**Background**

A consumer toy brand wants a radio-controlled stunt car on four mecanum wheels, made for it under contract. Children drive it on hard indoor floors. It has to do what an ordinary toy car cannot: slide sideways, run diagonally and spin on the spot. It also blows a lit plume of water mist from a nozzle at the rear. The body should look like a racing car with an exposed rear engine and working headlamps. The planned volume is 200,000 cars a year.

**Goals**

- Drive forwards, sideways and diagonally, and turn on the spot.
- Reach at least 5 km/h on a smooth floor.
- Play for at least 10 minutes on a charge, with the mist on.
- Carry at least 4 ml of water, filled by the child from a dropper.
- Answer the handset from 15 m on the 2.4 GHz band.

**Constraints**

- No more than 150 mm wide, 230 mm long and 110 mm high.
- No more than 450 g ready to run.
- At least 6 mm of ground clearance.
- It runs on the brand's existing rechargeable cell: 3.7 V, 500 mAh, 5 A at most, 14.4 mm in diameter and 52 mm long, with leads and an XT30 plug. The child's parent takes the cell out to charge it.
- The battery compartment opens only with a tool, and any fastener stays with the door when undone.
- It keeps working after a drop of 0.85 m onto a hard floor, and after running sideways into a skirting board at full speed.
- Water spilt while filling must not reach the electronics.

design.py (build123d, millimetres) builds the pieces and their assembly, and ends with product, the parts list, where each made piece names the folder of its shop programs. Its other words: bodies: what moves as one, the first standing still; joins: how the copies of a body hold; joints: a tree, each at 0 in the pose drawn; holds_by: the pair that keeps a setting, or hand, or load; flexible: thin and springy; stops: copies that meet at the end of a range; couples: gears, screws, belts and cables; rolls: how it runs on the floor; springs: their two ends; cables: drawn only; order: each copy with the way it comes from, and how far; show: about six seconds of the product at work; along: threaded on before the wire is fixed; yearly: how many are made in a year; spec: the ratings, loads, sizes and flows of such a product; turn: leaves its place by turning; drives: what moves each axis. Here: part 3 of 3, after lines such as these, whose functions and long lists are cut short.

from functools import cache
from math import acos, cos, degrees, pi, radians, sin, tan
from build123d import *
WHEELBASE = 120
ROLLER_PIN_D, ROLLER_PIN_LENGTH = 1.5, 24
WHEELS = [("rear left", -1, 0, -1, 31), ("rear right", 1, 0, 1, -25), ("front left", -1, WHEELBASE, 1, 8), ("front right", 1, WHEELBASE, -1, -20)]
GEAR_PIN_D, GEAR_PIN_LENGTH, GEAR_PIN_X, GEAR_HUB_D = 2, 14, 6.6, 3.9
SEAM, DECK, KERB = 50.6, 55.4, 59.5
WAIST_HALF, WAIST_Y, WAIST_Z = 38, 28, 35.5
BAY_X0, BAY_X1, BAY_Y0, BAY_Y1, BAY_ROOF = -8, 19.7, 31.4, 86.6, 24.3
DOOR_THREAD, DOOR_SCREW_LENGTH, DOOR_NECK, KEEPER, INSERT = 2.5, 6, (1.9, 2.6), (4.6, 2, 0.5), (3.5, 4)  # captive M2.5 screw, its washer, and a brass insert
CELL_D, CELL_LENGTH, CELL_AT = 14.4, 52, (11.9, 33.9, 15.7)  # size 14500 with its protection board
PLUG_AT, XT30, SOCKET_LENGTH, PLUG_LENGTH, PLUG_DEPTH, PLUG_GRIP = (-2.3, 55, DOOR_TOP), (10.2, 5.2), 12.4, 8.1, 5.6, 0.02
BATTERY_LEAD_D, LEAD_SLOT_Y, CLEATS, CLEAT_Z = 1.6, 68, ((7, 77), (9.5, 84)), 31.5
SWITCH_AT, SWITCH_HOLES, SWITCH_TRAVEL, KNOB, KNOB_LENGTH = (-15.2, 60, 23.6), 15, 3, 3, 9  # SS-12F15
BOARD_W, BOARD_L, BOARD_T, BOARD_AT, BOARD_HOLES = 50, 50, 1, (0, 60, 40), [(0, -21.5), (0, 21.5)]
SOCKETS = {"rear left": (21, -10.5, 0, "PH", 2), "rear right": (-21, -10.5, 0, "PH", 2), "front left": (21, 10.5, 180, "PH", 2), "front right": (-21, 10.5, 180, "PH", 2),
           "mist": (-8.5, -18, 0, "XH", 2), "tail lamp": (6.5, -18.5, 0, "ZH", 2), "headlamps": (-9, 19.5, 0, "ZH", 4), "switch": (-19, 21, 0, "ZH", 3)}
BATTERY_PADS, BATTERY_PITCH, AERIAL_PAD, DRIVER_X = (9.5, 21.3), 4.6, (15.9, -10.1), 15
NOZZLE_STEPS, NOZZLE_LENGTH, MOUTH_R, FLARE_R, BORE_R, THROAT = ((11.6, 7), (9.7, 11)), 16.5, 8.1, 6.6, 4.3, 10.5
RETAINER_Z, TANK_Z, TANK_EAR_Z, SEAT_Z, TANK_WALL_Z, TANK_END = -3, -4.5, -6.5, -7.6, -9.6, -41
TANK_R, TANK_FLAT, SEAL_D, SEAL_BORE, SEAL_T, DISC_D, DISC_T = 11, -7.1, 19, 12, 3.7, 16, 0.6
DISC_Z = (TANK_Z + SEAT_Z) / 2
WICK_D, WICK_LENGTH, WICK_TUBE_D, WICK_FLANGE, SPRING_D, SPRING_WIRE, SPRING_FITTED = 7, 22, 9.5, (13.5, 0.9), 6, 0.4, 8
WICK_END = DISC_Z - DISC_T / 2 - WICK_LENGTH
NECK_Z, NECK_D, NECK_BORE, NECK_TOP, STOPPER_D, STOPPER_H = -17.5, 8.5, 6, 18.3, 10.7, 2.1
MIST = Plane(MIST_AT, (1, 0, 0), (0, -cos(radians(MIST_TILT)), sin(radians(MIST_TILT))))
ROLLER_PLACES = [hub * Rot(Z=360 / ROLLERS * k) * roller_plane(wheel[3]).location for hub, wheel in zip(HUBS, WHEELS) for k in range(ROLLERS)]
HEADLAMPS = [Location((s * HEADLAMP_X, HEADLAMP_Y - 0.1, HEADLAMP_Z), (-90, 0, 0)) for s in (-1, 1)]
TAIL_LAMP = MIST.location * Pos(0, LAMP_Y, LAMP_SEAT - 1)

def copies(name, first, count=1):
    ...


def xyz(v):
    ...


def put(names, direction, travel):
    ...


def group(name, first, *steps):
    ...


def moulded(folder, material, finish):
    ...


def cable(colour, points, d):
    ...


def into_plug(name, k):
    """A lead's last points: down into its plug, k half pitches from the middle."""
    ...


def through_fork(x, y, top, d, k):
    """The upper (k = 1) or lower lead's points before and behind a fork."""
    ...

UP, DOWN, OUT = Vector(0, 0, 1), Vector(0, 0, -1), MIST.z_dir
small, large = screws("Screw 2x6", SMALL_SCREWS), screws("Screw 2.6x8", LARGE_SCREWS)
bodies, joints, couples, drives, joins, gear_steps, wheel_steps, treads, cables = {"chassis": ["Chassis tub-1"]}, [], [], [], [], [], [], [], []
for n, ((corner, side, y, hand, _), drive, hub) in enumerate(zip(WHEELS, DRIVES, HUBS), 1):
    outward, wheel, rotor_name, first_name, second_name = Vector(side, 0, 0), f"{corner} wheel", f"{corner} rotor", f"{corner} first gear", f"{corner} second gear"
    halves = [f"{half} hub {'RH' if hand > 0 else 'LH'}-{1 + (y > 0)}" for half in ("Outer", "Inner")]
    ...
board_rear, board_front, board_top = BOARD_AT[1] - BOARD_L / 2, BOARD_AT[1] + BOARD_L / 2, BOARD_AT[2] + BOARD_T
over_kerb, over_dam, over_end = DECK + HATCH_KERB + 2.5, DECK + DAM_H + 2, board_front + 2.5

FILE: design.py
for k, colour in ((-1, "red"), (1, "black")):
    cell_end, plug = Vector(CELL_AT) + Vector(-2.5, 0, 2 * k), Vector(PLUG_AT) + Vector(XT30[0] / 4 * k, 0, XT30[1] / 2)
    pad = Vector(BOARD_AT) + Vector(BATTERY_PADS[0] + k * BATTERY_PITCH / 2, BATTERY_PADS[1], BOARD_T)
    cables += [
        cable(colour, [cell_end, cell_end + Vector(-3, -1.3, 0), (1.25 * k - 1, BAY_Y0 + 5, CELL_AT[2] + k - 2), plug + Vector(0, -PLUG_LENGTH - 4, 0.8), plug + Vector(0, -PLUG_LENGTH, 0)], BATTERY_LEAD_D),
        cable(colour, [plug + Vector(0, SOCKET_LENGTH, 0), plug + Vector(0, SOCKET_LENGTH + 6, 3), (PLUG_AT[0] + k, LEAD_SLOT_Y + 2, BAY_ROOF - 4), (PLUG_AT[0] + k, LEAD_SLOT_Y, BAY_ROOF + 2),
                       (3, LEAD_SLOT_Y + 2, CLEAT_Z - 1 + k), *(p for at in CLEATS for p in through_fork(*at, CLEAT_Z, BATTERY_LEAD_D, k)),
                       (pad.X, over_end + 1, BOARD_AT[2] - 3), (pad.X, over_end, board_top + 5), pad + Vector(0, 1, 6), pad], BATTERY_LEAD_D),
        cable("red", [Vector(SWITCH_AT) + Vector(0, 1.5 + 1.5 * k, 8), Vector(SWITCH_AT) + Vector(1.8 * k, 4.5 + 1.5 * k, 10), Vector(SWITCH_AT) + Vector(1.5 * k, 14, 10),
                      (SWITCH_AT[0] + 1.5 * k, over_end - 4, BOARD_AT[2] - 4), (k - 17, over_end, BOARD_AT[2] + 1), (k - 18, over_end - 1, SEAM - 2), *into_plug("switch", 2 * k)], 0.8),
        cable(colour, [*(MIST.from_local_coords(p) for p in ((0.7 * k, 5.4, DISC_Z + DISC_T / 2), (0.7 * k, 5.7, RETAINER_Z - 0.2), (2 * k, 7.3, RETAINER_Z + 1.2), (8.3 * k, 2, RETAINER_Z + 1),
                                                               (7.6 * k, -6, RETAINER_Z + 1), (7.7 * k, -9.2, RETAINER_Z), (7.4 * k, -9.4, TANK_EAR_Z), (6 * k, -10, TANK_WALL_Z - 2))),
                       (5 * k - 2, 0, DECK + 4), (k - 6, WAIST_Y - 12, DECK + 4), (k - 8, WAIST_Y - 1, over_dam), (k - 8, board_rear + 2, over_dam - 2), *into_plug("mist", k)], 0.7),
        cable(colour, [(TAIL_LAMP * Pos(1.25 * k, 0, -4)).position, (TAIL_LAMP * Pos(1.25 * k, 0, -10)).position, (k + 3, WAIST_Y - 14, DECK + 2),
                       (k + 6, WAIST_Y - 1, over_dam), (k + 6, board_rear + 2, over_dam - 2), *into_plug("tail lamp", k)], 0.8),
        *(cable(colour, [(lamp * Pos(1.25 * k, 0, -4)).position, (lamp * Pos(1.25 * k, 0, -12)).position, (s * 8 + k, WHEELBASE - 10, DECK + 3), (s * 2 + k - 8, board_front + 3, over_kerb),
                         (s * 2 + k - 9, board_front - 3, over_kerb - 1), *into_plug("headlamps", 2 * s + k)], 0.8) for s, lamp in zip((-1, 1), HEADLAMPS))]
aerial = Vector(BOARD_AT) + Vector(*AERIAL_PAD, BOARD_T)  # a quarter-wave wire; its far end is free
cables += [cable("white", [aerial, aerial + Vector(0, 0, 4), aerial + Vector(3, -5, 6), aerial + Vector(10, -5, 6), aerial + Vector(13, 9, 6)], 0.8)]
# piece, its entry in SOCKETS, copies
CONNECTORS = [("Motor", "rear left", len(WHEELS)), ("Switch", "switch", 1), ("Mist", "mist", 1), ("Tail lamp", "tail lamp", 1), ("Headlamp", "headlamps", 1)]
sockets, plugs = ([name for piece, _, count in CONNECTORS for name in copies(f"{piece} {half}", 1, count)] for half in ("socket", "plug"))
drivers = copies("Motor driver", 1, 2)
joins += [[name, "Main board-1", "solder"] for name in drivers]
joins += [join for socket, plug in zip(sockets, plugs) for join in ([socket, "Main board-1", "solder"], [plug, socket, "press"])]

BLACK, GREY, WHITE = "#161616 plastic", "#525252 plastic", "#f0efe8 plastic"
MOTOR = "DC motor 130, 3.7 V 15000 rpm, 1.5 A at stall, with knurled shaft and suppression capacitor"
SWITCH = "slide switch SS-12F15, 0.5 A, 9 mm knob"
CONNECTOR = "keyed 2-pole battery connector XT30, 15 A"
socket_middle = Vector(PLUG_AT) + Vector(0, SOCKET_LENGTH / 2, XT30[1] / 2)
product = {
    "name": "RC mecanum stunt car with mist nozzle",
    "yearly": 200000,
    "pieces": {
        "Chassis tub": moulded("chassis_tub", "ABS", BLACK),

        "Chassis cover": moulded("chassis_cover", "ABS", BLACK),
        "Battery door": moulded("battery_door", "ABS", BLACK),
        "Shell": moulded("shell", "ABS", "#ee6230 plastic"),
        "Roll cage": moulded("roll_cage", "ABS", "#444444 plastic"),
        "Engine bay": moulded("engine_bay", "ABS", GREY),
        "Engine cover": moulded("engine_cover", "ABS", GREY),
        "Rear panel": moulded("rear_panel", "ABS", GREY),
        "Nozzle": moulded("nozzle", "ABS", GREY),
        "Disc retainer": moulded("disc_retainer", "ABS", BLACK),
        "Disc seal": moulded("disc_seal", "silicone", "white rubber"),
        "Tank": moulded("tank", "ABS", GREY),
        "Tank lid": moulded("tank_lid", "ABS", GREY),
        "Wick tube": moulded("wick_tube", "PP", WHITE),
        "Wick spring": {"folder": "wick_spring", "material": "stainless steel 304", "finish": "stainless steel"},
        "Stopper": moulded("stopper", "silicone", "#484848 rubber"),
        "Outer hub RH": moulded("outer_hub_rh", "ABS", "#0c0c0c plastic"),
        "Outer hub LH": moulded("outer_hub_lh", "ABS", "#0c0c0c plastic"),
        "Inner hub RH": moulded("inner_hub_rh", "ABS", "#0c0c0c plastic"),
        "Inner hub LH": moulded("inner_hub_lh", "ABS", "#0c0c0c plastic"),
        "Centre cap": moulded("centre_cap", "ABS", BLACK),
        "Roller core": moulded("roller_core", "PP", WHITE),
        "Roller sleeve": moulded("roller_sleeve", "TPE", "#5c5c5c rubber"),
        "Coupling": moulded("coupling", "PA6", "#808080 plastic"),
        "Half axle": {"folder": "half_axle", "material": "bolt steel 23MnB4", "finish": "nickel"},
        "Pinion": moulded("pinion", "acetal (POM)", WHITE),
        "First gear": moulded("first_gear", "acetal (POM)", WHITE),
        "Second gear": moulded("second_gear", "acetal (POM)", WHITE),
        "Output gear": moulded("output_gear", "acetal (POM)", WHITE),
        "Cell pad": {"folder": "cell_pad", "material": "foam", "finish": "black foam"},
        "Main board": {"folder": "main_board", "material": "FR4", "finish": "green plastic"},
        "Motor": {"bought": MOTOR, "material": "steel", "finish": "zinc steel", "grams": 15.1},
        "Motor shaft": {"bought": MOTOR, "material": "steel", "finish": "steel", "grams": 0.9},
        "Motor driver": {"bought": "dual H-bridge DRV8833PWPR, 2.7 to 10.8 V, 1.5 A, with current limit", "finish": BLACK, "grams": 0.1},
        "Cell": {"bought": "lithium-ion cell 14500, 3.7 V 500 mAh 5 A, with protection board, thermistor and leads", "finish": "#2f6fc0 plastic", "grams": 16},
        "Battery socket": {"bought": f"{CONNECTOR}, socket", "material": "PA6", "finish": "yellow plastic", "grams": 0.8},
        "Battery plug": {"bought": f"{CONNECTOR}, plug", "material": "PA6", "finish": "yellow plastic", "grams": 0.9},
        **{f"{piece} {half}": {"bought": f"JST {SOCKETS[name][3]} connector, {SOCKETS[name][4]}-pole {half}", "material": "PA6", "finish": WHITE}
           for piece, name, _ in CONNECTORS for half in ("socket", "plug")},
        "Switch": {"bought": SWITCH, "material": "steel", "finish": "nickel", "grams": 0.9},
        "Switch slider": {"bought": SWITCH, "material": "acetal (POM)", "finish": BLACK, "grams": 0.2},
        "Atomiser disc": {"bought": "ultrasonic atomiser disc 16 mm, 110 kHz 1.5 W", "material": "stainless steel 304", "finish": "#2e231d paint", "grams": 0.6},
        "Wick": {"bought": "cotton wick 7 x 22", "material": "felt", "finish": "white felt", "grams": 0.2},
        "Tail lamp": {"bought": "LED 5", "finish": "clear"},
        "Headlamp": {"bought": "LED 3", "finish": "clear"},
        "Roller pin": {"bought": f"plain steel shaft {ROLLER_PIN_D} h8 x {ROLLER_PIN_LENGTH} +0/-0.1", "material": "steel", "finish": "nickel"},
        "Gear pin": {"bought": f"plain steel shaft {GEAR_PIN_D} h8 x {GEAR_PIN_LENGTH} +0/-0.1", "material": "steel", "finish": "nickel"},
        "Screw 2x6": {"bought": "TAPPING 2x6"},
        "Screw 2x8": {"bought": "TAPPING 2x8"},
        "Screw 2.6x8": {"bought": "TAPPING 2.6x8"},
        "Door screw": {"bought": "captive pan head screw M2.5 x 6, cross recess", "material": "steel", "finish": "zinc steel",
                       "threads": [{"male": True, "d": DOOR_THREAD, "pitch": 0.45, "from": [0, 0, -DOOR_NECK[1]], "to": [0, 0, -DOOR_SCREW_LENGTH]}]},
        "Retaining washer": {"bought": "nylon retaining washer for M2.5", "material": "PA6", "finish": WHITE, "flexible": True},
        "Door insert": {"bought": "INSERT M2.5x4"},
    },
    "bodies": {**bodies, "power switch": ["Switch slider-1"]},
    # the tank is welded ultrasonically, the lamps are set in hot melt, and the pad is self-adhesive
    "joins": [*joins, ["Tank lid-1", "Tank-1", "weld"], ["Nozzle-1", "Rear panel-1", "glue"], ["Stopper-1", "Tank-1", "press"], ["Tail lamp-1", "Rear panel-1", "glue"],
              ["Headlamp-1", "Shell-1", "glue"], ["Headlamp-2", "Shell-1", "glue"], ["Cell pad-1", "Chassis tub-1", "glue"],
              ["Door insert-1", "Chassis tub-1", "press"], ["Disc retainer-1", "Tank-1", "press"], ["Battery plug-1", "Battery socket-1", "press"]],
    "joints": [*joints, {"name": "power switch", "type": "slide", "on": "chassis", "moves": "power switch", "at": list(SWITCH_AT), "axis": [0, 1, 0],
                         "range": [-SWITCH_TRAVEL, 0], "holds_by": ["Switch slider-1", "Switch-1"]}],
    "stops": [{"joint": "power switch", "at": at, "between": ["Switch slider-1", "Switch-1"]} for at in (-SWITCH_TRAVEL, 0)],
    "couples": couples,
    "drives": drives,
    "rolls": {"along": [0, 1, 0], "wheels": treads},
    "springs": [{"copy": "Wick spring-1", "from": ["chassis", xyz(MIST.from_local_coords((0, 0, WICK_END - SPRING_FITTED)))], "to": ["chassis", xyz(MIST.from_local_coords((0, 0, WICK_END)))]}],
    "cables": cables,
    "order": [
        {"put": ["Chassis tub-1"]}, put("Door insert-1", DOWN, 6), *gear_steps,
        put(["Switch-1", "Switch slider-1"], UP, 45), put(small["switch"], UP, 40),
        # the battery socket hangs on the board's leads and goes ahead of it, end on through the slot; motor and switch leads are clipped and plugged while the tub is open
        {"put": ["Battery socket-1"], "turn": {"at": xyz(socket_middle), "axis": [1, 0, 0], "angle": 90}, "path": [[0, round(LEAD_SLOT_Y - socket_middle.Y, 2), 0], [0, 0, 50]]},
        group("board", "Main board-1", put(drivers, UP, 3), put(sockets, UP, 5)), put("@board", UP, 20), put(small["board"], UP, 20), put(plugs[:-3], UP, 15),
        put("Chassis cover-1", UP, 30), put(small["cover"], UP, 15),
        group("atomiser", "Atomiser disc-1", put("Disc seal-1", OUT, 5)),
        group("tank", "Tank-1", put("Tank lid-1", -OUT, 5), put("Wick tube-1", OUT, 35), put("Wick spring-1", OUT, 35), put("Wick-1", OUT, 26), put("@atomiser", OUT, 6), put("Disc retainer-1", OUT, 4)),
        group("mist unit", "Rear panel-1", put("Nozzle-1", OUT, 10), put("Tail lamp-1", -OUT, 10), put("@tank", -OUT, 8), put(copies("Screw 2x8", 1, 2), -OUT, 45)),
        group("engine", "Engine bay-1", put("@mist unit", OUT, 50), put(small["panel"], -OUT, 10), put("Engine cover-1", MIST.y_dir, 22), put(small["engine"], DOWN, 28)),
        put("@engine", UP, 12), put(small["bay"], UP, 35), put(plugs[-3:], UP, 20),
        group("body", "Shell-1", put("Roll cage-1", UP, 25), put(small["cage"], DOWN, 55), put(copies("Headlamp", 1, 2), (0, -1, 0), 8)),
        put("@body", UP, 60), put(large["body"], DOWN, 25), put("Stopper-1", MIST.y_dir, 8),
        *wheel_steps,
        put("Cell pad-1", DOWN, 20), put("Cell-1", DOWN, 20), {"put": ["Battery plug-1"], "path": [[0, -PLUG_DEPTH - 0.5, 0], [0, 0, -10]]},
        # the door screw is driven through its washer once, and stays in the door from then on
        group("door", "Battery door-1", put("Retaining washer-1", UP, 3)), {"put": ["@door"], "path": [[2.2, 0, 0], [0, 0, -6]]}, put("Door screw-1", DOWN, 12),
    ],
    "show": [{"move": {"power switch": -SWITCH_TRAVEL}, "seconds": 0.2}, {"move": {"power switch": 0}, "seconds": 0.3}, {"light": True, "seconds": 0.4},
             {"move": {"roll": 280}, "seconds": 1.7}, {"move": {"roll": -120, **{f"roller {k + 1}": 720 for k in range(len(ROLLER_PLACES))}}, "seconds": 2.2},
             {"move": {"roll": 0}, "seconds": 1.2}],
    # the water's way ends at the wick, which carries it on to the disc; the second flow is the mist
    "spec": {"grams": 350, "size": [132, None, 98], "volts": 3.7, "flows": [
        {"of": "water", "bar": 0, "in": xyz(MIST.from_local_coords((0, TANK_R + 1, NECK_Z))), "out": xyz(MIST.from_local_coords((0, 0, WICK_END - 1))), "bore": 1.5},
        {"of": "air", "bar": 0, "in": xyz(MIST.from_local_coords((0, 0, RETAINER_Z + 1))), "out": xyz(MIST.from_local_coords((0, 0, NOZZLE_LENGTH - 1))), "bore": 8}]},
}
